Subject: Driverless pallet trucks for our printing works

Hello,

We run the paper stores and press halls of several printing works with our own trucks and our own workshop. We need a driverless low-lift pallet truck that fetches stacks of paper and sets them down at the presses. We would take about 200 a year.

A load weighs up to 1,500 kg, with its centre 400 mm from the heel of the forks. Our pallets stand on feet, with no boards underneath. On each side of the pallet's centreline there is an opening from 100 to 320 mm out, with 95 mm of free height. In transport the feet must be at least 90 mm off the floor. Stacks up to 1.4 m high, pallet included, stand all over the halls and change places daily; the truck must still find its way.

Doors, aisles and goods lifts limit it to 1,650 mm long, 1,000 mm wide, 2,250 mm high and 600 kg without load. It must turn within a radius of 1.5 m. Floors are level concrete, with short ramps of 4 per cent on which it must also hold without power. Loaded, it should travel at 1.1 m/s or more on the level and work an eight-hour shift on one charge. Our chargers are 48 V. The halls are dry, at 10 to 35 °C, with paper dust.

People walk among these trucks. We expect ISO 3691-4 to be followed, and no gap between moving bodies may trap a finger (ISO 13854). If the automation stops, one person must be able to walk the truck away by hand. Whatever they hold must stand a pull of 500 N.

This is a middle-priced machine for us. We pay for every repair, so wear parts and the battery must come out with ordinary tools, and spares should be obtainable for many years.

Regards,
Fleet manager

---

**Carrying 1,500 kg with a light truck**

A counterbalanced truck is the first candidate. The load's moment about the heel is 1,500 × 0.4 = 600 kg·m, so a 600 kg truck would need its centre of mass 1.0 m behind the heel. With 750 mm forks only 900 mm of length is left for the body, so that loses. The pallets have no bottom boards, so wheels can run inside the forks and carry the load directly.

With the forks raised, the load wheels stand 904 mm from the drive wheel and the load's centre is 795 mm from it. The load wheels take 1,500 × 795 / 904 = 1,320 kg of the payload, or 660 kg each. I choose 80 x 70 polyurethane wheels rated at 900 kg, which leaves room for the truck's own share.

**Lifting level in an 85 mm fork**

Vertical rails between chassis and fork frame would keep the length constant, but they need long, true tracks in paper dust. I use a parallelogram instead: a crank and two upper links, all 190 mm between centres. The forks stay level and move 40 mm away from the chassis as they sink.

Push rods turn the wheel arms. The crank's lever and arm have the same ratio as the wheel arm's, 31 to 135, so the load wheels follow the lift. That short lever costs force: about 7 kN a wheel × 135 / 31 is 30 kN in each rod. A 22.2 mm rod, 542 mm between pins, buckles at π²EI/L² = 85 kN. The rod's 25 x 25 mm bush bears 30,000 / 625 = 48 MPa, which suits a PTFE-lined bush on a hardened pin. Threaded adjusters level the two forks.

One cylinder lifts the payload, the battery and roughly 140 kg of frame and linkage: 1,730 × 9.81 = 17 kN. A 50 mm bore needs 17,000 / 1,963 = 8.7 MPa, or 87 bar, against a relief valve at 120 bar. The ends of its 118 mm stroke are the lift's stops, and a check valve holds the load.

**Where the battery goes**

The fork frame needs a tall upright anyway, for the links and the cylinder's head. A battery 116 mm thick fits inside it. In the chassis it would add at least that much length; here it costs about 0.9 kN of lifting force. The box moves against the chassis, so at full lift their walls keep 31 mm and the lid keeps 29 mm from the hood. The side plates lap the box with a 7 mm slot.

**One wheel that drives and steers**

The load wheels cannot swivel, so the truck must turn about a point on their line. A pair of fixed, differentially driven wheels at the other end would scrub sideways. One steered drive wheel with ±90° of lock does not.

The 5 N m motor through 28:1 gives 1.29 m/s at 3,000 rpm on a 230 mm wheel. At 90 per cent efficiency it gives about 125 N m, or 1,090 N at the tyre. Rolling 2,000 kg at 2 per cent takes 390 N. A 4 per cent ramp adds 785 N, which slightly exceeds the lasting force but not the peak of 2,700 N.

The drive hangs in a slewing ring. A 1.27 N m servo steers it through 35:1 and a 123 to 20 gear pair: 1.27 × 215 × 0.88 = 240 N m. Turning the laden tyre on the spot needs about 0.8 × 4,400 N × 19 mm = 67 N m.

Rigid casters could lift the drive wheel off in a dip. Sprung ones carry about 650 N each and leave an estimated 2.6 kN on the tyre when empty. Shims over them come out as the tyre wears.

**Stopping without tipping**

The spring-applied brake gives 6 × 28 / 0.115 = 1,460 N. That slows the empty 500 kg truck at 2.9 m/s²; I estimate that it tips at 3.4. Gear losses add to the braking, up to 2.9 / 0.9 = 3.2, and the brake's torque tolerance comes on top, so this margin isn't shown yet. An 8 N m brake would reach 3.9. Laden, the 6 N m brake manages only 0.73 m/s², so braking from full speed takes about 1.1 m on the level and 2.5 m down a 4 per cent ramp. The scanner's field must cover that, laden or empty, plus the way run before the brake bites, which has to be worked out from the response times of scanner and brake. Normal stops are ramped by the motor.

**Seeing over the paper**

The navigation lidar looks out at about 1.9 m, above the stacks. Two posts bolted to the chassis carry it, the control box and a camera that looks down along the forks. The posts stand outside the side plates, where they take no length.

A safety scanner watches the drive end, and pressure-sensitive edges wrap the front and flanks. Forks first, the truck keeps to 0.3 m/s and relies on sensors in the fork tips.

**A tiller that stays still in automatic**

A tiller geared to the wheel would sweep between the posts whenever the truck steered itself. Mine has an angle sensor and steers by wire; ±50° of swivel commands full lock. A gas spring returns it upright, and two safety switches separate manual from automatic.

A 500 N pull at the grips, 565 mm above the upper bush, bends the 35 mm hollow column to 282,000 / 3,840 = 74 MPa. The stop bar takes 500 × 390 / 22 = 8.9 kN in double shear, or 35 MPa.

**Making 200 a year**

This volume does not repay casting or pressing tools. The frames are mostly laser-cut plate, bent where that saves a weld, then welded and powder coated. Forks and their lugs are S355; most of the rest is S235. Pin holes are reamed in line after welding, since welding moves them. The faces beside the eyes stay unmachined, with about 2.5 mm a side taken up by shim rings. The slewing ring's seat is milled after the lugs are welded on. The lift's pins are turned and ground 42CrMo4. The hood is vacuum-formed ABS, whose single-sided tool is cheap enough here.

Motors, gearboxes, brake, cylinder, power pack, wheels and sensors are bought in standard sizes, which also helps spares.

**Leads across moving joints**

The battery's leads leave through a slot in the box and are tied 105 mm lower in the chassis, which leaves a loop for the stroke. The drive motor's leads arch over the brake and slacken when it steers. The hydraulic hose bends to about 75 mm. Steel conduits protect the fork-tip leads.

**Assembly and repair**

The linkage is pinned into the fork frame. The chassis takes the cylinder first, then the steered drive and the upper links; then the fork frame is pushed on and pinned. Electrics, battery, gantry and hood follow, and the control box and camera come last.

The hood slides off past the column after four screws. The battery lifts straight out between four guides once the lid, the battery's plugs and two keepers are off. The crank shaft has a puller thread in each end.

**Check against the brief**

The model that follows lacks the changes named below. It can't be released until the rear scanners, the covers, the brake lever and the hand steering are in.

- Payload 1,500 kg at 400 mm: wheels and cylinder meet it. I expect about 130 MPa in the fork frame and 220 at the wheel window's corners; to be tested under load.
- Pallet: met without the window covers, whose height is still open. Over their pin heads the forks span 108.5 to 291.5 mm from the centreline and are 85 mm high when lowered. The feet rise 120 − 10 = 110 mm.
- Size: met without the rear scanners, at 1,475 mm long with forks lowered and tiller upright, 868 wide and 2,013 high.
- Mass: about 500 kg, an estimate to be weighed.
- Turning radius: met, 1.34 m lowered and 1.24 m raised.
- Speed: met by calculation with the drive end leading, 1.29 m/s. Forks first it is missed, at 0.3 m/s. Can your routes keep this to the last metres at a pallet?
- Ramp: the brake's 1,460 N exceeds the 785 N needed to hold. Long ramps would heat the motor.
- Shift: 650 W × 8 h = 5.2 kWh from 5.76 kWh. The margin is thin; to be tested on your routes.
- 48 V charging: met in voltage, by a socket or side contacts. Whether your chargers suit a lithium battery and link with its management is to be tested.
- Finger gaps: met between box, lid and the chassis' rear, with 29 mm at least against the required 25; the 7 mm slots at the sides never narrow. The linkage behind them runs through narrower openings; whether a hand can reach those is to be tested, and if one can, they need guards. Missed in the forks' wheel windows, where wheels and arms rise to within 4 to 6 mm of the edges as the forks sink, and at the tiller, whose arm closes on its stop bar in the open; the tiller needs a cover, and so does each window. The tiller's has to be worked out, as it must follow 70° of swing past the gas spring. For a window's, the pallet's opening leaves 95 − 85 = 10 mm of height; its thickness and clearance over wheel and arm have to be worked out, as the arm rises to 84 mm.
- 500 N on the tiller: the column meets it, at 74 MPa where even S235 yields at 225, and so does the stop bar in shear, at 35 against 225 / √3 = 130; the bar's bending, the tiller head, the hub joint and the swivel's stop pin are to be tested.
- Navigation among stacks: to be tested. The camera housing hides about 34° each side of straight back from the lidar, and the two gantry posts, the signal tower and the four posts of the lidar's guard each hide 7 to 10° more, the antenna about 2°.
- ISO 3691-4: missed toward the forks and flanks, and the rest to be assessed. No scanner covers the forks' direction or the flanks; low speed, the flank edges and ordinary light sensors in the fork tips don't make up for that among people. It needs a safety scanner at each rear corner, looking along forks and flank; whether they see past the load and fit the width has to be worked out.
- Grip: an unramped empty stop needs a friction of 1.46 / 2.6 = 0.56, doubtful on dusty floors; to be tested. A laden one needs 1.46 / 4.4 = 0.33; if your floors give less, the scanner's field must grow. As the empty stop is in doubt, the scanner keeps its laden field when empty, which takes a friction of only 0.73 × 0.5 / 2.6 = 0.14. The tipping limit needs a tilt test, since an unramped empty stop reaches only 2.9 to 3.2 m/s² at the brake's rated torque. If its highest torque can reach the limit, the truck needs a weaker brake and a longer field.
- Walking it away by hand: met while battery and controllers work, missed with either dead. The brake then stays on, and it has no hand release. It needs a lever at the tiller that springs back when let go, and a way to turn the drive wheel by hand. How the lever's pull crosses the column's swivel and the wheel's ±90° of steering, and where a hand tool turns the steering, have to be worked out. Whether one person can then push the laden truck against 390 N on the level is to be tested. Up a ramp it takes 390 + 785 = 1,175 N, too much for one person, and downhill it runs off by itself; there the load must be set down first. A dead battery can't open the lowering valve, so the valve also has a button: a finger holds it in, 45 mm deep, through a plugged 34 mm hole in the hood, on the side of the charging contacts. Empty, the truck takes 1,175 × 500 / 2,000 = 294 N up the ramp.
- Repairs: the fastenings need only hand tools, but the 90 kg battery needs a hoist; wheel changes are to be tested in your workshop. For how many years spares can be had isn't shown; that has to be agreed with the suppliers.
- Dust and warmth: to be tested, as the control box has open vents in its floor.
- Price: not costed.

design.py (build123d, millimetres) builds the pieces and their assembly, and ends with product, the parts list, where each made piece names the folder of its shop programs. Part 1 of 6:

FILE: design.py
"""Driverless low-lift pallet mover, forks raised. x points to the drive end; x = 0 is the chassis' rear wall."""

import math

from build123d import *


# Stock plate, and the inside radius that each is bent to
SKIN, LIGHT, MEDIUM, PLATE, WALL, SHELF, LUG, DECK, LINK, HEAVY = 1.9, 3.04, 4.76, 6.35, 7.94, 9.53, 12.7, 15.88, 19.05, 25.4
BEND_R = {SKIN: 2, LIGHT: 3.2, MEDIUM: 5.5, PLATE: 8}
CLEAR = {3: 3.4, 4: 4.5, 5: 5.5, 6: 6.6, 8: 9, 10: 11}  # screw holes
PITCH = {3: 0.5, 4: 0.7, 5: 0.8, 6: 1, 8: 1.25, 10: 1.5, 12: 1, 18: 1, 22: 1.5}  # M12 and up are fine threads
SIDES = (-1, 1)  # near, far

# Chassis
HALF, NOSE_X, CORNER_R = 380, 366, 76
INNER = HALF - WALL
SKIRT_Z, SKIRT_TOP, SIDE_TOP = 75, 216, 726
EDGE_TOP_X, EDGE_FOOT_X, EDGE_TOP_R, EDGE_FOOT_R = 140, 155, 30, 45  # where the side plates meet the hood
WING_X, WING_GAP, WING_TOP_R, WING_FOOT_R = -85, 3, 50, 15  # the side plates run on and lap the battery box over its whole lift
DECK_Z = 330
DECK_TOP = DECK_Z + DECK
HOOD_TOP, HOOD_WALL, HOOD_GAP, HOOD_DRAFT = 797, 3.1, 2, 1.5
HOOD_BROW_R, HOOD_EDGE_R = 95, 66
HUMP_TOP, HUMP_HALF, HUMP_X, HUMP_BROW_R, HUMP_EDGE_R, HUMP_BLEND = 829, 130, 335, 60, 20, 8
HOOD_POST_Y, HOOD_SCREW_Z, HOOD_SCREW_HOLE, BOOT_HOLE = 215, (270, 650), 7.5, 48
HOOD_POST_X = NOSE_X - HOOD_WALL - LUG
FILLER_HALF, FILLER_TOP, FILLER_SCREW = 35, 819, (20, 800)  # closes the slot in the hood from below
EDGE_D, EDGE_CORE, EDGE_LEAD_D = 25.4, 14, 8  # the rubber safety edge
HOOP_X, HOOP_Y, HOOP_Z, HOOP_R, HOOP_END_X = 459, 384, 64, 72, 2  # the inside of the strip that carries it
FLANK_END_X, FLANK_LEAD_X, EDGE_CAP = HOOP_X - HOOP_R - 10, 340, 8
FLANK_DEEP, FLANK_CORE = 45, (38, 17)  # on the flanks the edge stands out beyond the posts, and its hollow is longer than a stop from pivoting
BUMPER_Z, BUMPER_INNER_Y = SKIRT_Z - PLATE, 360
TAB_LONG, TAB_WIDE, TAB_HOLE, TAB_X, TAB_Y = 28, 50, 16, 110, 220
CASTER_X, CASTER_Y, CASTER_Z, CASTER_PLATE, CASTER_HOLES = 215, 255, 155, (135, 110), (105, 80)
SHIM, SHIMS, SHELF_Y = LIGHT, 2, 147  # a shim comes out from over each caster for every 3 that the drive tyre wears
SHELF_Z, RIB_Y = CASTER_Z + SHIMS * SHIM, SHELF_Y - SHELF
FOOT_BAR_X = 66  # the cylinder stands on a bar between the ribs of the shelves

# Drive and steering
STEER_X, WHEEL_D, WHEEL_W, WHEEL_BOLTS = 195, 230, 75, 90
SLEW_D, SLEW_OD, SLEW_B, SLEW_TRACK, SLEW_INNER_PCD, SLEW_OUTER_PCD, SLEW_HOLES, SLEW_SINK = 115, 240, 28, 178, 139, 217, 12, 8.6
SLEW_SEAT, SLEW_SEAT_D, SLEW_OPENING = 3, SLEW_OD + 0.2, 192
SLEW_TOP = DECK_Z + SLEW_SEAT
SLEW_Z = SLEW_TOP - SLEW_B
MODULE, RING_TEETH, PINION_TEETH, BACKLASH = 2, 123, 20, 0.2
PINION_Y = -MODULE * (RING_TEETH + PINION_TEETH) / 2
RING_HUB_D, RING_HUB, RING_FACE, RING_BORE, RING_PILOT, RING_SINK, RING_RECESS, RING_TAPPED = 160, 17, 25, 70, 3, 9, 6, 17
MOTOR_Z = SLEW_TOP + RING_HUB + RING_FACE
MOTOR_FLANGE, MOTOR_FLANGE_T, MOTOR_PILOT, MOTOR_PCD, MOTOR_D, MOTOR_LONG = 130, 12, 110, 145, 124, 150  # 130 servo flange
MOTOR_TOP = MOTOR_Z + MOTOR_LONG
HELICAL_RATIO, BEVEL_RATIO, STEER_GEARBOX_RATIO, COUNTER_Y = 3.5, 8, 35, 67.5
PINION_Z, PINION_FACE, PINION_HUB_D, PINION_HUB, PINION_BORE, PINION_KEY = 349, 28, 34, 15, 20, (6, 2.8)
SERVO_Z, SERVO_CASE, SERVO_PILOT, SERVO_PCD, SERVO_GEARBOX = 404, 80, 60, 70, 110  # 80 planetary flange
SERVO_SIZE, SERVO_LONG = 60, 120
SADDLE_HALF, SADDLE_FOOT, SADDLE_HOLE_X, SADDLE_HOLE_Y = 52, 100, 84, (-38, 4)
ENCODER_Y, ENCODER_Z, ENCODER_D, ENCODER_PILOT, ENCODER_PCD, ENCODER_SHAFT = -PINION_Y, 394, 58, (36, 10), 48, (10, 20)  # 58 clamping flange; it reads the ring gear itself
ENCODER_PINION_Z, ENCODER_FACE, ENCODER_HUB_D, ENCODER_HUB, ENCODER_KEY = 359, 12, 26, 12, (3, 1.4)
BRACKET_WIDE, BRACKET_WEB_X, BRACKET_SCREW_X = 36, -40, (-81, -59)
STEER_RANGE, STEER_STOP, STOP_SCREW_R, BLOCK_X, BLOCK_HALF = 90, 95, 105, 288, 20  # two screw heads on the ring gear meet a block beyond the range
HOME_R, HOME_HOLE, HOME_GAP = 108, (12, 5), 2  # a switch in the block finds a hole in the gear when the wheel is straight

# The tiller's column turns in a portal over the drive, and steers by wire
PORTAL_WIDE, PORTAL_HIGH, PORTAL_R, PORTAL_TOP, LEG_X, LEG_HALF = 76.2, 50.8, 7, 750, 325, 45
PORTAL_LOW, PORTAL_MID = PORTAL_TOP - PORTAL_HIGH, PORTAL_TOP - PORTAL_HIGH / 2
PORTAL_END, PORTAL_SCREWS, LEG_FOOT, LEG_SCREW = (140, 72), (108, 40), (305, 80), (333, 62)
HEADSTOCK_Z, HEADSTOCK_TOP, HEADSTOCK_SEAT, HEADSTOCK_FLANGE, HEADSTOCK_HOLE = 695, 775, 39, 2, 48
COLUMN_D, COLUMN_BAR, COLUMN_BORE, COLUMN_Z, COLUMN_TOP = 35, 38.1, 19.05, 658, 903
COLUMN_JOURNAL, COLUMN_SEAT, BAND_Z, BAND_TOP = COLUMN_D - 0.05, COLUMN_D - 0.02, HEADSTOCK_TOP + HEADSTOCK_FLANGE, 800
SWIVEL, SWIVEL_Z, SWIVEL_PIN_D, SWIVEL_PIN_LONG = 50, 782, 22.225, 60  # at its stops the grips stay over 100 clear of the posts, and the wheel is at full lock
SWIVEL_R = (PORTAL_WIDE + SWIVEL_PIN_D) / 2 / math.cos(math.radians(SWIVEL))
SENSOR_Z, SENSOR_SCREWS = 672, 92
STAY_X, STAY_HALF, STAY_Z = 110, 32, 530  # where the steered leads are tied

# Tiller
TILLER_Z, TILLER_SWING, TILLER_TUBE, TILLER_TAIL, TILLER_LONG, HEAD_Z = 950, 70, 50.8, 32, 290, 1190
TILLER_HUB, TILLER_HUB_Z, TILLER_HUB_H = 53.975, 858, 47
TILLER_WALL, TILLER_R = MEDIUM, 7
HUB_DEEP, HUB_SCREW_Z, HUB_SCREW_HOLE = 50.8, (12, 32), 8.4  # two screws pull the column against the bore
TILLER_BOSS_D, STOP_D = 25, 12.7
STOP_X = (TILLER_TUBE + STOP_D) / 2  # one bar stops the tail upright and the arm when down
STOP_Z = -STOP_X * math.tan(math.radians(TILLER_SWING / 2))
STRUT_X, STRUT_FOOT, STRUT_TOP, STRUT_SLEEVE, STRUT_SPACER = 48, -25, 217, (8.2, 12.7), 20
SWITCH_R, HEAD_SCREW = 55, 25  # the arm covers the switch from about 10 to 60 degrees; above and below that the brake is on
TILLER_SWITCH = (SWITCH_R * math.sin(math.radians(TILLER_SWING / 2)), SWITCH_R * math.cos(math.radians(TILLER_SWING / 2)))
UPRIGHT_SWITCH = (-16, 62)  # the arm covers this second switch up to about 6 degrees, and never both
CORD_D, GROMMET_HOLE, HUB_CORD_Z, ARM_CORD_Z = 14, 12, 886, 1045  # ways for the tiller's leads
TILLER_GRIP = TILLER_HUB + 2 * MEDIUM

# Fork frame, raised
LIFT, FORK_LOW, FORK_DEEP, FORK_WIDE, FORK_Y, FORK_R = 120, 85, 57, 175, 200, 11
FORK_TOP = FORK_LOW + LIFT
FORK_Z = FORK_TOP - FORK_DEEP
HEEL_X, BOX_TOP, TIP_X, TAPER_X, ROOT_X = -200, 835, -950, -845, -142
BOX_X, BOX_HALF = -31, 365  # at full lift more than the 25 of ISO 13854 stay open to the chassis, and no finger enters between box and side plates
BOX_INNER = BOX_HALF - PLATE
TIP_HALF, NOSE_BACK, NOSE_DEEP = 45, 14, 36
WINDOW_X, WINDOW_HALF = (-820, -680, -612), (41, 62)  # narrow over the load wheel, wide over its arm
FLOOR_Z, FRONT_WALL_Z, ROOT_NECK, SUPPORT_Y = 280, 250, (-120, 243), 242
HEEL_SENSOR_Z = 232  # sees the pallet's deck when it is home
RISER_X, HEEL_LEAD_Y, TIP_LEAD_Y, RIB_LEAD_Z = BOX_X - 25, 70, 325, 795  # the sensors' leads rise between battery and front wall
ISOLATOR_AT, ISOLATOR_SCREWS, ISOLATOR_HOLE, ISOLATOR_DEEP = (-70, -170), 48, 25, (36, 14)  # on the lid, so that it leaves the battery's way with it
LID_LIP, LID_CREASE_X, LID_TOP, LID_SCREW_X, LID_SCREW_Z = 853, -122, 893, (-125, -65), 848
LID_NOSE = (-6, 874)  # it overhangs the gap, and its underside slopes as the box travels
SOCKET_AT, SOCKET_SCREWS = (-62, -270), 50
BOX_RIB = 31.75  # ribs and a rail carry the moment of the cylinder's head
BATTERY = (116, 640, 455)
BATTERY_X, BATTERY_TOP = (HEEL_X + BOX_X - BOX_RIB) / 2, FLOOR_Z + PLATE + BATTERY[2]
GUIDE_PITCH, GUIDE_Y, GUIDE_LEAD_IN = 70, BATTERY[1] / 2 + 4, (12, 45)  # four guides lead the battery in and out
KEEPER, KEEPER_SCREW_Y, KEEPER_TAPPED, KEEPER_DRILLED = (96, 60), 346, 14, 18  # a keeper on each pair holds it down; its screws are reached from above
PAD, PAD_Y, PAD_SQUEEZE = (60, 20, 14), 309, 2
KEEPER_Z = BATTERY_TOP + PAD[2] - PAD_SQUEEZE
LEAD_Y, LEAD_Z, LEAD_SLOT = 170, 760, (76, 30)  # where the leads leave the battery box
WALL_SLOT, WALL_SLOT_R = (LEAD_SLOT[0] + 8, LIFT + LEAD_SLOT[1] + 6), 18  # and where they enter the chassis
LEAD_TIE_X, LEAD_DROP = 60, 105  # they are tied into the harness this far under their slot, so that lowering only slackens them
POLE_Y = (-90, LEAD_Y, LEAD_Y + 20, -220, LEAD_Y - 60)  # plus, charging inlet, minus, second inlet, ready contact
CONDUIT_D, CONDUIT_WALL, CONDUIT_X = 9.525, 1.2, -818  # guards a tip sensor's lead, in the fork's corner
CONDUIT_IN = PLATE + FORK_R - (FORK_R - CONDUIT_D / 2) / math.sqrt(2)
CONDUIT_Y, CONDUIT_Z = FORK_Y + FORK_WIDE / 2 - CONDUIT_IN, FORK_TOP - CONDUIT_IN

# Lift linkage
PIVOT = (55, 98)  # the crank's pin on the chassis, behind the hole in each side plate
CRANK_ARM, WHEEL_ARM, WHEEL_LEVER = 190, 135, 31
CRANK_LEVER = WHEEL_LEVER * CRANK_ARM / WHEEL_ARM  # like ratios keep the load wheels on the floor
SHAFT_Z, ARM_X, ARM_Z, ROLLER_D, ROLLER_W = 215, -637, 154, 80, 70
CRANK_ANGLE = math.degrees(math.asin((SHAFT_Z - PIVOT[1]) / CRANK_ARM))
ARM_ANGLE = math.degrees(math.asin((ARM_Z - ROLLER_D / 2) / WHEEL_ARM))
REACH = CRANK_ARM * math.cos(math.radians(CRANK_ANGLE))
SHAFT_X = PIVOT[0] - REACH
CRANK_AT = Pos(SHAFT_X, 0, SHAFT_Z) * Rot(0, CRANK_ANGLE, 0)
ARM_AT = Pos(ARM_X, 0, ARM_Z) * Rot(0, -ARM_ANGLE, 0)
ROD_HEEL, ROD_TOE = (CRANK_AT * Pos(0, 0, -CRANK_LEVER)).position, (ARM_AT * Pos(0, 0, WHEEL_LEVER)).position
ROD_SPAN = (ROD_HEEL - ROD_TOE).length
ROD_AT = Pos(ROD_HEEL) * Rot(0, -math.degrees(math.asin((ROD_HEEL.Z - ROD_TOE.Z) / ROD_SPAN)), 0)
SIDE_PLAY, SHIM_RING = 2.5, 2  # the welded faces beside each eye are not machined; DIN 988 shim rings, picked at assembly from 0.5 to 4.5 a side, centre the linkage and fill the room behind each circlip
LINK_Y, LINK_X, LINK_Z, LINK_BUSH = 310, 28, 385, 20
LINK_GAP, LINK_WINDOW_Z = LINK_BUSH + 2 * SIDE_PLAY, (352, 560)
LINK_FOOT = (LINK_X + REACH, LINK_Z)
LINK_HEAD = (LINK_X, LINK_Z + SHAFT_Z - PIVOT[1])
LINK_GRIP = LINK_GAP + 2 * LUG
CRANK_GAP = HEAVY + 2 * SIDE_PLAY
CRANK_GRIP = CRANK_GAP + 2 * LUG
RAM_X, RAM_FOOT_Z, RAM_HEAD_Z, RAM_EYE, RAM_STROKE = 34, 120, 570, 30, 118
RAM_GAP = RAM_EYE + 2 * SIDE_PLAY
RAM_CLOSED = RAM_HEAD_Z - RAM_FOOT_Z - RAM_STROKE  # the two ends of the stroke are the stops of the lift
RAM_GRIP = RAM_GAP + 2 * LUG
SHAFT_D, SHAFT_LONG, SHAFT_BOSS_D, SHAFT_BOSS_BORE, SHAFT_BOSS_LONG = 28.575, 540, 44.45, 29, 24
SHAFT_PIN, SHAFT_PIN_Y, SHAFT_PIN_TILT = (8, 45), SUPPORT_Y + LUG + SHAFT_BOSS_LONG / 2, 30  # ISO 8752; it leans, so that it can be driven right through under the battery's floor
SHAFT_PLAY, SHAFT_WAY, PULLER_TAPPED, PULLER_DRILLED = 0.22, 34, 20, 26  # an M10 thread in each end draws the shaft out
BRONZE_D, BRONZE_LONG, BRONZE_FLANGE_D, BRONZE_FLANGE = 35, 28, 44, 3.5
TUBE_D, TUBE_BORE, TUBE_HALF = 47.625, 31.75, SUPPORT_Y - SIDE_PLAY - BRONZE_FLANGE
BRONZE_PRESS, BRONZE_PLAY = 0.08, 0.16  # the bore closes by about 0.06 in the tube
CHEEK_Y, CHEEK_EYE_R, WEB = 38.8, 19, (45, 88)
ARM_HALF, ARM_FLANGE = CHEEK_Y + LINK, 1.5
ARM_PLATE_Y, ARM_PLATE_HALF, REBATE = FORK_WIDE / 2 - PLATE - LINK, 60, (12, 12)  # the rebate clears the fork's bend and the conduit
ROD_D, ROD_LONG, ROD_THREAD, ROD_PITCH, ROD_THREADED = 22.225, 451, 22, 1.5, 60
EYE_R, EYE_SEAT, EYE_SHANK, SLEEVE_D, SLEEVE_LONG, SLEEVE_TAPPED, SLEEVE_DRILLED = 18, 28, 45, 31.75, 62, 38, 46
CROSSHEAD, CROSSHEAD_LONG, CROSSHEAD_NECK = 31.75, 72, (31, 12)  # its ends are turned round, to pass the circlips of the arm's pins
PIN_PLAY, PIN_HEAD, PIN_COLLAR, PIN_END_PLAY = 0.04, 4, 3, 0.4
CIRCLIP = {8: (0.8, 7.6, 0.9, 1.5, 3.2), 16: (1, 15.2, 1.1, 2.2, 3.7), 20: (1.2, 19, 1.3, 2.6, 4), 25: (1.2, 23.9, 1.3, 3, 4.4), 35: (1.5, 33, 1.6, 3.9, 5.6)}  # DIN 471: thickness, groove, slot, back, lug
BEARING_D, BEARING_OD, BEARING_B = 20, 47, 14  # 6204
WHEEL_SLEEVE, WHEEL_SPACER = (20.5, 25.4), CHEEK_Y - ROLLER_W / 2 - 0.4

# Under the hood
HEAT_PLATE_AT, HEAT_PLATE, HEAT_PLATE_SCREWS = (-182, 532), (180, 340), (156, 318)
TRACTION_Z, TRACTION, TRACTION_SCREWS = 484, (150, 190, 62), (134, 170)
STEERER_Z, STEERER, STEERER_SCREWS = 634, (150, 90, 42), (134, 70)
GEAR_Y, CONTACTOR_SCREWS, FUSE_Z, FUSE_SCREWS = (135, 228), 70, 560, 100
CONTACTORS_AT = ((GEAR_Y[0], 462), (GEAR_Y[0], 405), (GEAR_Y[1], 430))  # the two main contactors, and the pump's
LOWERED_SWITCH_AT, RAISED_R, RAISED_ANGLE = (60, LINK_Y, 361), 60, 54  # both see the far link; it slides past the second in the last 10 of the lift
RAISED_SWITCH = (-RAISED_R * math.cos(math.radians(RAISED_ANGLE)), RAISED_R * math.sin(math.radians(RAISED_ANGLE)))
PUMP_X, PUMP_Y, PUMP_Z, PUMP_BLOCK, PUMP_SCREWS, PUMP_FOOT_X = 268, 215, 495, 96, 56, 176
PUMP_FACE = PUMP_X - PUMP_BLOCK / 2
VALVE_X, VALVE_COIL, VALVE_BUTTON, VALVE_HOLE = 10, 50, 15, 34  # without power a finger opens the lowering valve through a plugged hole in the hood
BUSH_D = 25  # holes for cable bushes
HOSE_AT, CHARGE_LEAD_AT, SCANNER_LEAD_AT = (PUMP_X + 20, 135), (120, 270), (320, -128)  # holes in the deck
ELBOW_DROP, HOSE_BEND = 25, 80
CONTROL_FUSE_Y, HUB_AT, HUB_SCREWS = 85, (300, 640), 130
SAFETY_HUB_AT, SAFETY_HUB_SCREWS = (-195, 740), 220
SCANNER_X, SCANNER_SCREWS, SCANNER_LEAD_Z = 397, (40, 56), 100
CONTACTS_AT, CONTACTS_SCREWS, CONTACTS_LEAD = (215, 150), 84, 36

# Gantry
POST_X, POST_DEEP, POST_WIDE, POST_WALL, POST_R, POST_Z, HEIGHT = 30, 76.2, 38.1, 3, 5, 570, 2000
POST_MID, POST_IN = POST_X + POST_DEEP / 2, HALF + SHELF
POST_Y, POST_OUT = POST_IN + POST_WIDE / 2, POST_IN + POST_WIDE
POST_LONG = HEIGHT - POST_Z - 2 * LIGHT
FOOT, FOOT_Z, FOOT_SCREWS = (128, 140), 640, (101, 73)
DUCT_D, DUCT_Z, NUT_BAR = 25, 1650, (19, FOOT_SCREWS[1] + 24)
NUT_HOLE, NUT_HEAD = 7, 1  # for M5 rivet nuts
BEAM_Z = HEIGHT - 4 - POST_WIDE / 2
PANEL_Z, PANEL_TOP, PANEL_LIP, PANEL_SCREWS = 1500, 1795, 18, 240
PANEL_MID = (PANEL_Z + PANEL_TOP) / 2
PANEL_X = POST_X - NUT_HEAD - SKIN
COWL_X, COWL_HALF, COWL_Z, COWL_SCREWS = (-32, 100), 140, 1880, (28, 160)
COWL_SCREW_X, COWL_STRAP = 56, (64, 250)  # the strap and its screw heads stand over the beam
COWL_TOP, CAMERA_LEAD_AT = BEAM_Z + POST_WIDE / 2 + NUT_HEAD + SKIN, (52, -45)
CAMERA, CAMERA_X, CAMERA_Z, CAMERA_TILT = (44, 130, 30), 6, 1905, 35  # it looks along the forks
CAMERA_SCREWS, HANGER_WIDE, HANGER_SCREW_Y = 28, 44, 45
RAIL_WIDE, RAIL_Z, RAIL_SCREW_Y, KEYHOLE = 50, (1522, 1778), 340, (15, 14)  # the box hangs on its upper screws by keyholes
CASE_X, CASE_FRONT, CASE_Z, CASE_TOP, CASE_LIP = POST_X + POST_DEEP + WALL, 383, 1485, 1815, 25
CASE_HEEL, CLINCH_D = 14, {5: 6.4, 6: 8.7}  # the floor is welded to the back at this height
CASE_MID = (CASE_Z + CASE_TOP) / 2
COVER_SCREW_Y, COVER_SCREW_Z, COVER_LIP = (-330, 0, 330), (CASE_Z + 16, CASE_TOP - 16), 14
GROMMET_Y, GROMMET_D = 340, 30
STOP_AT, MAIN_SWITCH_AT, PANEL_HOLE, LEGEND = (252, 1608), (205, 1714), 22.3, 1
TOWER_AT, ANTENNA_AT, BUZZER_AT, ROOF_PLUG_AT = (275, -320), (153, -300), (299, -330), (338, -350)
LIDAR_X, LIDAR_SCREWS, GUARD, GUARD_HIGH, GUARD_POST_D, GUARD_TAPPED, GUARD_DRILLED = 310, 50, (116, 110), 134, 9.525, 12, 16
SCREEN_SCREWS, SCREEN_OPENING, RESET_Y, MODE_KEY_Y = (196, 136), (176, 120), -180, 180
TRAY, TRAY_SCREWS, TRAY_SPACER = (600, 276), (564, 200), 4  # the mounting plate stands on clinch nuts in the control box
TRAY_X = CASE_X + SKIN + TRAY_SPACER
COMPUTER_AT, COMPUTER_SCREWS = (-170, 40), (184, 110)
ROUTER_AT, ROUTER_SCREWS = (-170, -90), (124, 50)
CONVERTER_AT, CONVERTER_SCREWS = (175, 70), (150, 70)
DIN_AT, DIN_SCREWS, SAFETY_WIDE = (190, -70), 130, 90
BOARD_AT, BOARD, BOARD_SCREWS, BOARD_T, BOARD_R, STANDOFF = (20, -60), (140, 100), (130, 90), 1.6, 3, 10
BOARD_PLUGS = {"computer": (-50, 40), "tower": (-30, 40), "load": (-10, 40), "trunk": (20, 40), "supply": (52, 40), "chassis": (-48, -40), "buzzer": (-22, -40), "relay": (46, -40)}


def outline(*corners):
    """A flat face through corners (x, y), or (x, y, radius) where the corner is round."""
    spots, ends = [Vector(*c[:2]) for c in corners], []
    for k, corner in enumerate(corners):
        here, r = spots[k], corner[2] if len(corner) > 2 else 0
        back, on = (spots[k - 1] - here).normalized(), (spots[(k + 1) % len(spots)] - here).normalized()
        half = math.radians(back.get_angle(on)) / 2
        run = r / math.tan(half)
        ends.append((here + back * run, here + (back + on).normalized() * (r / math.sin(half) - r) if r else None, here + on * run))
    return joined_up(ends)


def belt(*circles):
    """The face inside a belt drawn anticlockwise round circles (x, y, radius)."""
    ways = [math.atan2(b[1] - a[1], b[0] - a[0]) - math.acos((a[2] - b[2]) / math.dist(a[:2], b[:2])) for a, b in zip(circles, circles[1:] + circles[:1])]
    ends = []
    for k, (x, y, r) in enumerate(circles):
        wrap = (ways[k] - ways[k - 1]) % math.tau
        start, middle, end = (Vector(x + r * math.cos(ways[k - 1] + f * wrap), y + r * math.sin(ways[k - 1] + f * wrap)) for f in (0, 0.5, 1))
        ends.append((start, middle if r else None, end))
    return joined_up(ends)


def joined_up(arcs):
    edges = []
    for (start, middle, end), following in zip(arcs, arcs[1:] + arcs[:1]):
        if middle is not None:
            edges.append(Edge.make_three_point_arc(start, middle, end))
        if (following[0] - end).length > 1e-6:
            edges.append(Edge.make_line(end, following[0]))
    return Face(Wire(edges))


def folded(t, *path, r=None):
    """The section of a bent sheet: one face follows the path, and the metal lies to its left."""
    r, spots = r or BEND_R[t], [Vector(*p) for p in path]
    lefts = [Vector(0, 0, 1).cross(b - a).normalized() for a, b in zip(spots, spots[1:])]
    face, back = [], []
    for spot, before, after in zip(spots, lefts[:1] + lefts, lefts + lefts[-1:]):
        turn, far = before.cross(after).Z, spot + (before + after) * (t / (1 + before.dot(after)))
        radii = (0, 0) if abs(turn) < 1e-6 else (r + t, r) if turn > 0 else (r, r + t)
        face.append((spot.X, spot.Y, radii[0]))
        back.append((far.X, far.Y, radii[1]))
    return outline(*face, *back[::-1])


def holes(d, *spots, mode=Mode.SUBTRACT):
    """Circles in the open sketch."""
    with Locations(*spots):
        Circle(d / 2, mode=mode)


def grid(centre, pitch):
    return [(centre[0] + i * pitch[0] / 2, centre[1] + j * pitch[1] / 2) for i in SIDES for j in SIDES]


def abreast(pitch):
    return [(0, s * pitch / 2) for s in SIDES]


def ring(pcd, count, start=0, centre=(0, 0)):
    turns = [math.radians(start + 360 * k / count) for k in range(count)]
    return [(centre[0] + pcd / 2 * math.cos(a), centre[1] + pcd / 2 * math.sin(a)) for a in turns]


def round_body(*corners, axis=Plane.XZ):
    """A turned body from its half section (radius, height)."""
    with BuildPart() as body:
        with BuildSketch(axis):
            add(outline(*corners))
        revolve(axis=Axis(axis.origin, axis.y_dir))
    return body.part


def blind_thread(d, tapped, drilled):
    """The room of a tapped hole under z = 0, with the drill's point."""
    core = round(d - PITCH[d] + 0.01, 1) / 2
    return round_body((0, 0), (0, -drilled - 0.6 * core), (core, -drilled), (core, -tapped), (d / 2, -tapped), (d / 2, 0))


def gear_face(teeth, turn=0):
    """Involute teeth of 20 degrees, with one tooth on +x."""
    pitch, angle = MODULE * teeth / 2, math.radians(20)
    base, tip, root = pitch * math.cos(angle), pitch + MODULE, pitch - 1.25 * MODULE
    involute = lambda r: math.tan(a := math.acos(min(base / r, 1))) - a
    half = lambda r: (math.pi * MODULE / 2 - BACKLASH) / 2 / pitch + involute(pitch) - involute(r)
    spot = lambda r, a: Vector(r * math.cos(a), r * math.sin(a))
    low, edges = max(base, root), []
    flank = (low, (low + tip) / 2, tip)
    for k in range(teeth):
        mid, step = math.radians(turn) + math.tau * k / teeth, math.tau / teeth
        for way in SIDES:
            edges.append(Edge.make_three_point_arc(*(spot(r, mid + way * half(r)) for r in flank)))
            if low > root:
                edges.append(Edge.make_line(spot(root, mid + way * half(low)), spot(low, mid + way * half(low))))
        edges.append(Edge.make_three_point_arc(*(spot(tip, mid + way * half(tip)) for way in (-1, 0, 1))))
        edges.append(Edge.make_three_point_arc(*(spot(root, mid + a) for a in (half(low), step / 2, step - half(low)))))
    return Face(Wire(edges))


# Chassis


def hood_opening(gap, rear):
    """What the hood covers of the side view, less a gap."""
    return outline((rear, SIDE_TOP + gap), (EDGE_TOP_X + gap, SIDE_TOP + gap, EDGE_TOP_R + gap), (EDGE_FOOT_X + gap, SKIRT_TOP + gap, EDGE_FOOT_R - gap),
                   (NOSE_X + 30, SKIRT_TOP + gap), (NOSE_X + 30, HUMP_TOP + 30), (rear, HUMP_TOP + 30))


def make_chassis_shell():
    with BuildPart() as shell:
        with BuildSketch(Plane.XY.offset(SKIRT_Z)):
            add(folded(WALL, (WING_X, -HALF), (NOSE_X, -HALF), (NOSE_X, HALF), (WING_X, HALF), r=CORNER_R - WALL))
        extrude(amount=BOX_TOP - SKIRT_Z)
        with BuildSketch(Plane.XZ):  # the wings beside the battery box
            add(outline((0, SKIRT_Z), (NOSE_X + 30, SKIRT_Z), (NOSE_X + 30, SIDE_TOP), (-WING_GAP, SIDE_TOP), (-WING_GAP, BOX_TOP, 6), (WING_X, BOX_TOP, WING_TOP_R), (WING_X, FORK_Z, WING_FOOT_R), (0, FORK_Z, 4)))
        extrude(amount=HALF, both=True, mode=Mode.INTERSECT)
        with BuildSketch(Plane.XZ):
            add(hood_opening(0, 0))
            holes(30, PIVOT, mode=Mode.ADD)  # the crank's pins go in here
            holes(CLEAR[10], *grid((POST_MID, FOOT_Z), FOOT_SCREWS), mode=Mode.ADD)
            holes(DUCT_D, (POST_MID, FOOT_Z), mode=Mode.ADD)
        extrude(amount=HALF, both=True, mode=Mode.SUBTRACT)
        with BuildSketch(Plane.XZ.offset(-HALF)):  # charging contacts
            holes(6, *[(CONTACTS_AT[0] + s * CONTACTS_SCREWS / 2, CONTACTS_AT[1] - 15) for s in SIDES], mode=Mode.ADD)
            holes(BUSH_D, (CONTACTS_AT[0], CONTACTS_AT[1] + CONTACTS_LEAD), mode=Mode.ADD)
        extrude(amount=WALL, mode=Mode.SUBTRACT)
        with BuildSketch(Plane.YZ.offset(NOSE_X)):  # the scanner's lead
            holes(BUSH_D, (0, SCANNER_LEAD_Z), mode=Mode.ADD)
        extrude(amount=-WALL, mode=Mode.SUBTRACT)
    return shell.part


def filler_holes():
    return [(s * FILLER_SCREW[0], FILLER_SCREW[1]) for s in SIDES]


def make_rear_wall():
    under, side = HOOD_WALL + HOOD_GAP, HALF - HOOD_WALL - HOOD_GAP - 4
    near = [(-INNER, SKIRT_Z), (-INNER, SIDE_TOP), (-side, SIDE_TOP), (-side, HOOD_TOP - under, HOOD_EDGE_R),
            (under - HUMP_HALF, HOOD_TOP - under, HUMP_BLEND + under), (under - HUMP_HALF, HUMP_TOP - under, HUMP_EDGE_R - under + 2)]
    with BuildPart() as wall:
        with BuildSketch(Plane.YZ):
            add(outline(*near, *[(-c[0], *c[1:]) for c in near[::-1]]))
            with Locations((0, (RAM_FOOT_Z + RAM_HEAD_Z) / 2 + 46)):  # the cylinder goes in and leans through this window
                RectangleRounded(104, RAM_HEAD_Z - RAM_FOOT_Z + 58, 10, mode=Mode.SUBTRACT)
            with Locations(*[(s * FORK_Y, SKIRT_Z) for s in SIDES]):  # bell cranks
                RectangleRounded(CRANK_GRIP + 14, 230, 8, mode=Mode.SUBTRACT)
            with Locations(*[(s * (LINK_Y + 3), sum(LINK_WINDOW_Z) / 2) for s in SIDES]):  # upper links, their lugs and pins
                RectangleRounded(LINK_GRIP + 28, LINK_WINDOW_Z[1] - LINK_WINDOW_Z[0], 8, mode=Mode.SUBTRACT)
            with Locations((LEAD_Y, LEAD_Z - LIFT / 2)):  # the battery's leads
                RectangleRounded(*WALL_SLOT, WALL_SLOT_R, mode=Mode.SUBTRACT)
            holes(8, *grid((0, PORTAL_MID), PORTAL_SCREWS))
            holes(6, *grid(HEAT_PLATE_AT, HEAT_PLATE_SCREWS))
            holes(6, *[(y + s * CONTACTOR_SCREWS / 2, z) for y, z in CONTACTORS_AT for s in SIDES])
            holes(6, *[(y, FUSE_Z + s * FUSE_SCREWS / 2) for y in (CONTROL_FUSE_Y, *GEAR_Y) for s in SIDES])
            holes(5, *[(HUB_AT[0], HUB_AT[1] + s * HUB_SCREWS / 2) for s in SIDES], *filler_holes())
            holes(5, *[(SAFETY_HUB_AT[0] + s * SAFETY_HUB_SCREWS / 2, SAFETY_HUB_AT[1]) for s in SIDES])
        extrude(amount=WALL)
    return wall.part


def saddle_holes():
    return [(STEER_X + s * SADDLE_HOLE_X, PINION_Y + y) for s in SIDES for y in SADDLE_HOLE_Y]


def pump_holes():
    return [(PUMP_FOOT_X, PUMP_Y + s * PUMP_SCREWS / 2) for s in SIDES]


def leg_holes():
    return [(LEG_SCREW[0], s * LEG_SCREW[1]) for s in SIDES]


def bracket_holes():
    return [(STEER_X + x, ENCODER_Y) for x in BRACKET_SCREW_X]


def make_deck():
    near = [(WALL, -INNER), (EDGE_TOP_X, -INNER), (EDGE_TOP_X + 22, -350), (290, -350, 20), (HOOD_POST_X, -270, 20)]
    with BuildPart() as deck:
        with BuildSketch():
            add(outline(*near, *[(c[0], -c[1], *c[2:]) for c in near[::-1]]))
            RectangleRounded(2 * (RAM_X + 33), 84, 30, mode=Mode.SUBTRACT)  # cylinder
            holes(SLEW_OPENING, (STEER_X, 0))
            holes(8, *ring(SLEW_OUTER_PCD, SLEW_HOLES, 15, (STEER_X, 0)), *saddle_holes(), *pump_holes())
            holes(BUSH_D, HOSE_AT, CHARGE_LEAD_AT, SCANNER_LEAD_AT)
            holes(6, *bracket_holes())
            holes(10, *leg_holes())
            holes(12, LOWERED_SWITCH_AT[:2])
        extrude(amount=DECK)
        with Locations((STEER_X, 0)):  # the slewing ring's seat
            Cylinder(SLEW_SEAT_D / 2, 2 * SLEW_SEAT, mode=Mode.SUBTRACT)
    return deck.part


def make_caster_shelf():  # the far one; turned over it is the near one
    with BuildPart() as shelf:
        with BuildSketch():
            add(outline((WALL, SHELF_Y), (NOSE_X - WALL, SHELF_Y), (NOSE_X - WALL, INNER, CORNER_R - WALL + 0.2), (WALL, INNER)))
            with Locations((0, FORK_Y)):
                RectangleRounded(72, CRANK_GRIP + 14, 8, mode=Mode.SUBTRACT)
            holes(8, *grid((CASTER_X, CASTER_Y), CASTER_HOLES))
        extrude(amount=SHELF / 2, both=True)
    return shelf.part


def make_caster_shim():
    with BuildPart() as shim:
        with BuildSketch():
            RectangleRounded(*CASTER_PLATE, 12)
            holes(CLEAR[8], *grid((0, 0), CASTER_HOLES))
        extrude(amount=SHIM)
    return shim.part


def make_shelf_rib():  # from the rear wall to the nose
    with BuildPart() as rib:
        Box(NOSE_X - 2 * WALL, SHELF, SHELF_Z + SHELF - SKIRT_Z, align=(Align.MIN, Align.CENTER, Align.MIN))
    return rib.part


def make_foot_bar():
    with BuildPart() as bar:
        Box(FOOT_BAR_X - WALL, 2 * RIB_Y, LINK, align=(Align.MIN, Align.CENTER, Align.MIN))
    return bar.part


def make_nut_bar():  # takes two of a post's screws
    with BuildPart() as bar:
        with BuildSketch(Plane.XZ):
            RectangleRounded(*NUT_BAR, 3)
            holes(10, *[(0, s * FOOT_SCREWS[1] / 2) for s in SIDES])
        extrude(amount=LUG / 2, both=True)
    return bar.part


def make_pivot_lug():
    up = SHELF_Z - PIVOT[1]
    with BuildPart() as lug:
        with BuildSketch(Plane.XZ):
            add(belt((0, 0, 23), (68, up, 0), (-14, up, 0)))
            Circle(23 / 2, mode=Mode.SUBTRACT)  # bush seat, H7
        extrude(amount=HEAVY / 2, both=True)
    return lug.part


def lug_plate(hole, r, reach, foot):
    """An eye that stands `reach` off a wall, on a foot from foot[0] to foot[1] along it."""
    with BuildPart() as lug:
        with BuildSketch(Plane.XZ):
            add(belt((0, 0, r), (-reach, foot[1], 0), (-reach, foot[0], 0)))
            Circle(hole / 2, mode=Mode.SUBTRACT)
        extrude(amount=LUG / 2, both=True)
    return lug.part


def make_deck_lug():
    return lug_plate(20, 22, LINK_Z - DECK_TOP, (-36, 36))


def make_switch_lug():  # a deck lug with an ear for the switch
    low = DECK_TOP - LINK_Z
    with BuildPart() as lug:
        with BuildSketch(Plane.XZ):
            add(belt((0, 0, 22), (*RAISED_SWITCH, 14), (-36, low, 0), (36, low, 0)))
            holes(20, (0, 0))
            holes(12, RAISED_SWITCH)
        extrude(amount=LUG / 2, both=True)
    return lug.part


def make_box_lug():
    return lug_plate(20, 22, LINK_X - BOX_X, (-20, 70))


def make_ram_foot_lug():
    back, low = WALL - RAM_X, SKIRT_Z + LINK - RAM_FOOT_Z
    with BuildPart() as lug:
        with BuildSketch(Plane.XZ):
            add(belt((0, 0, 24), (back, 14, 0), (back, low, 0), (FOOT_BAR_X - RAM_X - 4, low, 0)))
            Circle(25 / 2, mode=Mode.SUBTRACT)
        extrude(amount=LUG / 2, both=True)
    return lug.part


def make_ram_head_lug():
    return lug_plate(25, 25, RAM_X - BOX_X, (-30, 85))


def make_hood_post():
    with BuildPart() as post:
        with BuildSketch(Plane.YZ):
            add(outline((-16, SKIRT_TOP), (16, SKIRT_TOP), (16, HOOD_SCREW_Z[1] + 18, 8), (-16, HOOD_SCREW_Z[1] + 18, 8)))
            holes(6, *[(0, z) for z in HOOD_SCREW_Z])
        extrude(amount=LUG)
    return post.part


def tab_places():
    """Where each of the hoop's tabs meets the strip, and the way that it points from there."""
    return [(TAB_X, s * HOOP_Y, 0, -s) for s in SIDES] + [(HOOP_X, s * TAB_Y, -1, 0) for s in SIDES]


def make_bumper_plate():
    back, side, bay = NOSE_X - 22, BUMPER_INNER_Y - 12, CASTER_X - 60
    near = [(0, -side), (0, -HOOP_Y), (HOOP_X, -HOOP_Y, HOOP_R)], [(back, -BUMPER_INNER_Y, CORNER_R - 20), (bay, -BUMPER_INNER_Y), (bay - 12, -side)]
    with BuildPart() as plate:
        with BuildSketch():
            far = [[(c[0], -c[1], *c[2:]) for c in run[::-1]] for run in near]
            add(outline(*near[0], *far[0], *far[1], *near[1]))
            holes(6, *[(px + dx * TAB_HOLE, py + dy * TAB_HOLE) for px, py, dx, dy in tab_places()])
            holes(CLEAR[5], *grid((SCANNER_X, 0), SCANNER_SCREWS))
        extrude(amount=PLATE)
    return plate.part


def make_bumper_hoop():  # the strip behind the safety edge
    x, y = HOOP_X + MEDIUM, HOOP_Y + MEDIUM
    with BuildPart() as hoop:
        with BuildSketch():
            add(folded(MEDIUM, (HOOP_END_X, -y), (x, -y), (x, y), (HOOP_END_X, y), r=HOOP_R))
        extrude(amount=EDGE_D / 2, both=True)
        with BuildSketch(Plane.YZ.offset(HOOP_X)):  # the edge's lead
            Circle(EDGE_LEAD_D / 2 + 0.5)
        extrude(amount=MEDIUM, mode=Mode.SUBTRACT)
        with BuildSketch(Plane.XZ):  # and those of the flank edges
            holes(EDGE_LEAD_D + 1, (FLANK_LEAD_X, 0), mode=Mode.ADD)
        extrude(amount=y, both=True, mode=Mode.SUBTRACT)
    return hoop.part


def make_hoop_tab():
    with BuildPart() as tab:
        with BuildSketch():
            add(outline((0, -TAB_WIDE / 2), (TAB_LONG, -TAB_WIDE / 2, 8), (TAB_LONG, TAB_WIDE / 2, 8), (0, TAB_WIDE / 2)))
            holes(CLEAR[6], (TAB_HOLE, 0))
        extrude(amount=PLATE)
    return tab.part


def drafted_block(inset, front, half, top, brow, edge, rear):
    """A block that narrows toward the front, with a round brow and round edges, `inset` inside the hood's skin."""
    lean = lambda x: x * math.tan(math.radians(HOOD_DRAFT)) + inset
    with BuildPart() as block:
        with BuildSketch(Plane.XZ):
            add(outline((rear, 0), (front - inset, 0), (front - inset, top - lean(front - inset), brow - inset), (rear, top - lean(rear))))
        extrude(amount=half + 20, both=True)
        with BuildSketch():
            add(outline(*[(x, s * (half - lean(x))) for x, s in ((rear, -1), (front + 9, -1), (front + 9, 1), (rear, 1))]))
        extrude(amount=top + 20, mode=Mode.INTERSECT)
        fillet([e for e in block.edges() if abs(e.center().Y) > half / 2 and e.center().X > rear + 1 and e.center().Z > 1], edge - inset)
    return block.part


def hood_body(inset, rear=-20):
    """The hood as a solid: its skin, or with an inset the forming tool."""
    with BuildPart() as body:
        add(drafted_block(inset, NOSE_X, HALF, HOOD_TOP, HOOD_BROW_R, HOOD_EDGE_R, rear))
        add(drafted_block(inset, HUMP_X, HUMP_HALF, HUMP_TOP, HUMP_BROW_R, HUMP_EDGE_R, rear))
        fillet([e for e in body.edges(Select.NEW) if e.center().X > rear + 1 and e.center().Z > HOOD_TOP - HOOD_BROW_R], HUMP_BLEND + inset)
    return body.part


def make_hood():
    with BuildPart() as hood:
        add(hood_body(0))
        add(hood_body(HOOD_WALL, rear=-25), mode=Mode.SUBTRACT)
        with BuildSketch(Plane.XZ):
            add(hood_opening(HOOD_GAP, -30))
        extrude(amount=HALF + 10, both=True, mode=Mode.INTERSECT)
        split(bisect_by=Plane.YZ, keep=Keep.TOP)
        with BuildSketch(Plane.XY.offset(HUMP_TOP)):  # open to the rear, so that the hood slides off past the column
            SlotCenterToCenter(2 * STEER_X, BOOT_HOLE)
        extrude(amount=-20, mode=Mode.SUBTRACT)
        with BuildSketch(Plane.YZ.offset(NOSE_X)):  # slack for the plastic's growth in the warm
            holes(HOOD_SCREW_HOLE, *[(s * HOOD_POST_Y, z) for s in SIDES for z in HOOD_SCREW_Z], mode=Mode.ADD)
        extrude(amount=-2 * HOOD_WALL, mode=Mode.SUBTRACT)
        with BuildSketch(Plane.XZ):  # the way to the lowering valve's button, on the far side
            holes(VALVE_HOLE, (PUMP_X + VALVE_X, PUMP_Z), mode=Mode.ADD)
        extrude(amount=-HALF, mode=Mode.SUBTRACT)
    return hood.part


def make_hood_filler():
    with BuildPart() as filler:
        with BuildSketch(Plane.XZ):
            add(folded(LIGHT, (STEER_X - COLUMN_D / 2 - 4, FILLER_TOP), (WALL, FILLER_TOP), (WALL, FILLER_SCREW[1] - 10)))
        extrude(amount=FILLER_HALF, both=True)
        with BuildSketch(Plane.YZ.offset(WALL)):
            holes(CLEAR[5], *filler_holes(), mode=Mode.ADD)
        extrude(amount=LIGHT, mode=Mode.SUBTRACT)
    return filler.part


# Steering


def ring_gear_section():
    top, tip, pilot = RING_HUB + RING_FACE, MODULE * (RING_TEETH + 2) / 2, SLEW_D / 2 - 0.02
    return [(RING_BORE / 2, -RING_PILOT), (pilot - 0.5, -RING_PILOT), (pilot, 0.5 - RING_PILOT), (pilot, 0), (RING_HUB_D / 2, 0), (RING_HUB_D / 2, RING_HUB), (tip, RING_HUB), (tip, top),
            (MOTOR_PILOT / 2 + 0.5, top), (MOTOR_PILOT / 2 + 0.02, top - 0.5), (MOTOR_PILOT / 2 + 0.02, top - RING_RECESS), (RING_BORE / 2, top - RING_RECESS)]


def stop_screw_holes():
    turn = math.radians(STEER_STOP) + math.asin((BLOCK_HALF + CAP_HEAD[10][0] / 2) / STOP_SCREW_R)
    return [(STOP_SCREW_R * math.cos(turn), s * STOP_SCREW_R * math.sin(turn)) for s in SIDES]


def make_ring_gear():
    top = RING_HUB + RING_FACE
    with BuildPart() as gear:
        add(round_body(*ring_gear_section()))
        with BuildSketch(Plane.XY.offset(-RING_PILOT)):
            add(gear_face(RING_TEETH))
        extrude(amount=top + RING_PILOT, mode=Mode.INTERSECT)
        with Locations(*[(*p, top) for p in ring(SLEW_INNER_PCD, SLEW_HOLES)]):
            CounterBoreHole(CLEAR[8] / 2, 7, RING_SINK)
        with Locations(*[(*p, top) for p in ring(MOTOR_PCD, 4, 45)]):
            add(blind_thread(8, RING_TAPPED, RING_TAPPED + 4), mode=Mode.SUBTRACT)
        with Locations(*[(*p, top) for p in stop_screw_holes()]):
            Hole(10 / 2)
        with Locations((HOME_R, 0, top)):
            Hole(HOME_HOLE[0] / 2, depth=HOME_HOLE[1])
    return gear.part

def keyed_pinion(face, hub_d, hub, bore, key):
    with BuildPart() as pinion:
        with BuildSketch():
            add(gear_face(PINION_TEETH))
        extrude(amount=face)
        with Locations((0, 0, face + hub / 2)):
            Cylinder(hub_d / 2, hub)
        with BuildSketch():
            Circle(bore / 2 + 0.01)
            Rectangle(bore / 2 + key[1], key[0], align=(Align.MIN, Align.CENTER))  # keyway, DIN 6885
        extrude(amount=face + hub, mode=Mode.SUBTRACT)
        with BuildSketch(Plane.YZ):  # set screw
            holes(6, (0, face + hub / 2), mode=Mode.ADD)
        extrude(amount=-hub_d, mode=Mode.SUBTRACT)
    return pinion.part


def make_steering_pinion():
    return keyed_pinion(PINION_FACE, PINION_HUB_D, PINION_HUB, PINION_BORE, PINION_KEY)


def make_encoder_pinion():
    return keyed_pinion(ENCODER_FACE, ENCODER_HUB_D, ENCODER_HUB, ENCODER_SHAFT[0], ENCODER_KEY)


def encoder_holes():
    return ring(ENCODER_PCD, 3, 90)


def make_encoder_bracket():
    high, heel = ENCODER_Z - DECK_TOP - MEDIUM, BRACKET_SCREW_X[0] - 10
    with BuildPart() as bracket:
        with BuildSketch(Plane.XZ):
            add(folded(MEDIUM, (heel, 0), (BRACKET_WEB_X, 0), (BRACKET_WEB_X, high), (0, high)))
        extrude(amount=BRACKET_WIDE / 2, both=True)
        with BuildSketch(Plane.XY.offset(high)):
            Circle(ENCODER_D / 2 + 1)
        extrude(amount=MEDIUM)
        with Locations((0, 0, high + MEDIUM)):
            Hole(ENCODER_PILOT[0] / 2 + 0.1)
            with Locations(*encoder_holes()):
                Hole(CLEAR[4] / 2)
        with Locations(*[(x, 0, MEDIUM) for x in BRACKET_SCREW_X]):
            Hole(CLEAR[6] / 2)
    return bracket.part


def make_servo_saddle():
    high, wide = SERVO_Z - DECK_TOP - PLATE, SADDLE_HALF
    with BuildPart() as saddle:
        with BuildSketch(Plane.XZ.offset(-18)):
            add(folded(PLATE, (-SADDLE_FOOT, 0), (-wide, 0), (-wide, high), (wide, high), (wide, 0), (SADDLE_FOOT, 0)))
        extrude(amount=70)
        with BuildSketch(Plane.XY.offset(high)):
            RectangleRounded(SERVO_CASE, SERVO_CASE, 6)
        extrude(amount=PLATE)
        with Locations((0, 0, high + PLATE)):
            Hole(SERVO_PILOT / 2 + 0.1)
            with Locations(*ring(SERVO_PCD, 4, 45)):
                Hole(CLEAR[6] / 2)
        with Locations(*[(s * SADDLE_HOLE_X, y, PLATE) for s in SIDES for y in SADDLE_HOLE_Y]):
            Hole(CLEAR[8] / 2)
    return saddle.part


def make_portal_beam():
    with BuildPart() as beam:
        with BuildSketch(Plane.YZ.offset(WALL + SHELF)):
            RectangleRounded(PORTAL_WIDE, PORTAL_HIGH, PORTAL_R)
            RectangleRounded(PORTAL_WIDE - 2 * MEDIUM, PORTAL_HIGH - 2 * MEDIUM, PORTAL_R - MEDIUM, mode=Mode.SUBTRACT)
        extrude(amount=LEG_X - WALL - SHELF)
        with Locations((STEER_X, 0)):
            Hole(HEADSTOCK_HOLE / 2)
        with BuildSketch():  # the angle sensor's screws
            holes(5, *[(STEER_X + s * SENSOR_SCREWS / 2, 0) for s in SIDES], mode=Mode.ADD)
        extrude(amount=-PORTAL_HIGH, mode=Mode.SUBTRACT)
    return beam.part


def make_portal_end():
    with BuildPart() as end:
        with BuildSketch(Plane.YZ):
            RectangleRounded(*PORTAL_END, 8)
            holes(CLEAR[8] + 1, *grid((0, 0), PORTAL_SCREWS))
        extrude(amount=SHELF)
    return end.part


def make_portal_leg():
    with BuildPart() as leg:
        Box(SHELF, 2 * LEG_HALF, PORTAL_TOP - DECK_TOP - SHELF, align=(Align.MIN, Align.CENTER, Align.MIN))
    return leg.part


def make_portal_foot():
    back, wide = LEG_FOOT
    with BuildPart() as foot:
        with BuildSketch():
            near = [(LEG_X - 1, -LEG_HALF), (back, -LEG_SCREW[1], 6), (back, -wide, 6), (HOOD_POST_X, -wide, 6)]  # cut back round the ring gear
            add(outline(*near, *[(c[0], -c[1], *c[2:]) for c in near[::-1]]))
            holes(CLEAR[10], *leg_holes())
        extrude(amount=SHELF)
    return foot.part


def make_steering_stop():
    with BuildPart() as block:
        with BuildSketch():
            add(outline((BLOCK_X, -BLOCK_HALF, 3), (LEG_X, -BLOCK_HALF), (LEG_X, BLOCK_HALF), (BLOCK_X, BLOCK_HALF, 3)))
            holes(12, (STEER_X + HOME_R, 0))
        extrude(amount=LUG)
    return block.part


def make_cable_stay():  # the ties through its slots are left out
    with BuildPart() as stay:
        with BuildSketch(Plane.YZ):
            add(outline((-STAY_HALF, STAY_Z, 10), (STAY_HALF, STAY_Z, 10), (STAY_HALF - 4, PORTAL_LOW), (4 - STAY_HALF, PORTAL_LOW)))
            with Locations((0, STAY_Z + 28)):
                with GridLocations(22, 24, 3, 2):
                    RectangleRounded(6, 12, 2, mode=Mode.SUBTRACT)
        extrude(amount=MEDIUM)
    return stay.part


def make_headstock():
    return round_body(*sleeve_section(HEADSTOCK_SEAT, TUBE_D, HEADSTOCK_TOP - HEADSTOCK_Z))


def column_groove():
    """The upper flank of the circlip's groove, over the column's foot."""
    return HEADSTOCK_Z - HEADSTOCK_FLANGE - PIN_END_PLAY - COLUMN_Z


def column_section():
    bore, journal, bar, seat, (_, root, slot, *_) = COLUMN_BORE / 2, COLUMN_JOURNAL / 2, COLUMN_BAR / 2, COLUMN_SEAT / 2, CIRCLIP[COLUMN_D]
    clip, low, high, top = column_groove(), BAND_Z - COLUMN_Z, BAND_TOP - COLUMN_Z, COLUMN_TOP - COLUMN_Z
    return [(bore, 0), (journal - 1, 0), (journal, 1), (journal, clip - slot), (root / 2, clip - slot), (root / 2, clip), (journal, clip), (journal, low), (bar, low), (bar, high),
            (seat, high), (seat, top - 1), (seat - 1, top), (bore, top)]


def make_steering_column():
    with BuildPart() as column:
        add(round_body(*column_section()))
        with BuildSketch(Plane.YZ):  # the tiller hub's screws
            holes(8, *[(0, TILLER_HUB_Z + z - COLUMN_Z) for z in HUB_SCREW_Z], mode=Mode.ADD)
        extrude(amount=COLUMN_D, mode=Mode.SUBTRACT)
        with BuildSketch(Plane.YZ):
            holes(CORD_D, (0, HUB_CORD_Z - COLUMN_Z), mode=Mode.ADD)
        extrude(amount=-COLUMN_D, mode=Mode.SUBTRACT)
    return column.part


def make_swivel_arm():
    with BuildPart() as arm:
        with BuildSketch():
            add(belt((0, 0, 33), (0, SWIVEL_R, 24)))
            holes(COLUMN_BAR + 0.3, (0, 0))
            holes(SWIVEL_PIN_D + 0.3, (0, SWIVEL_R))
        extrude(amount=LUG)
    return arm.part


def make_swivel_pin():  # meets the side of the portal's beam at each end of the tiller's swivel
    with BuildPart() as pin:
        Cylinder(SWIVEL_PIN_D / 2, SWIVEL_PIN_LONG)
    return pin.part


def make_pump_bracket():
    with BuildPart() as bracket:
        with BuildSketch(Plane.XZ):
            add(folded(PLATE, (PUMP_FOOT_X - 16, DECK_TOP), (PUMP_FACE, DECK_TOP), (PUMP_FACE, PUMP_Z + 22)))
        extrude(amount=45, both=True)
        with Locations(*[(PUMP_FOOT_X, s * PUMP_SCREWS / 2, DECK_TOP + PLATE) for s in SIDES]):
            Hole(CLEAR[8] / 2)
        with BuildSketch(Plane.YZ.offset(PUMP_FACE)):
            holes(CLEAR[8], *[(s * PUMP_SCREWS / 2, PUMP_Z) for s in SIDES], mode=Mode.ADD)
        extrude(amount=-PLATE, mode=Mode.SUBTRACT)
    return bracket.part


def controller_holes():
    return grid((0, TRACTION_Z - HEAT_PLATE_AT[1]), TRACTION_SCREWS) + grid((0, STEERER_Z - HEAT_PLATE_AT[1]), STEERER_SCREWS)


def make_heat_plate():
    with BuildPart() as plate:
        with BuildSketch():
            RectangleRounded(*HEAT_PLATE, 8)
            holes(CLEAR[6], *grid((0, 0), HEAT_PLATE_SCREWS))
            holes(6, *controller_holes())
        extrude(amount=SHELF)
    return plate.part


# Tiller


def make_tiller_hub():
    with BuildPart() as hub:
        Box(HUB_DEEP, TILLER_HUB, TILLER_HUB_H, align=(Align.CENTER, Align.CENTER, Align.MIN))
        with Locations((0, 0, TILLER_HUB_H)):
            Hole(COLUMN_D / 2 + 0.01)
        chamfer(hub.edges().filter_by(GeomType.CIRCLE).sort_by(Axis.Z)[0], 0.8)
        with BuildSketch(Plane.YZ):
            holes(HUB_SCREW_HOLE, *[(0, z) for z in HUB_SCREW_Z], mode=Mode.ADD)
        extrude(amount=HUB_DEEP, mode=Mode.SUBTRACT)
        with BuildSketch(Plane.YZ):
            holes(CORD_D, (0, HUB_CORD_Z - TILLER_HUB_Z), mode=Mode.ADD)
        extrude(amount=-HUB_DEEP, mode=Mode.SUBTRACT)
    return hub.part
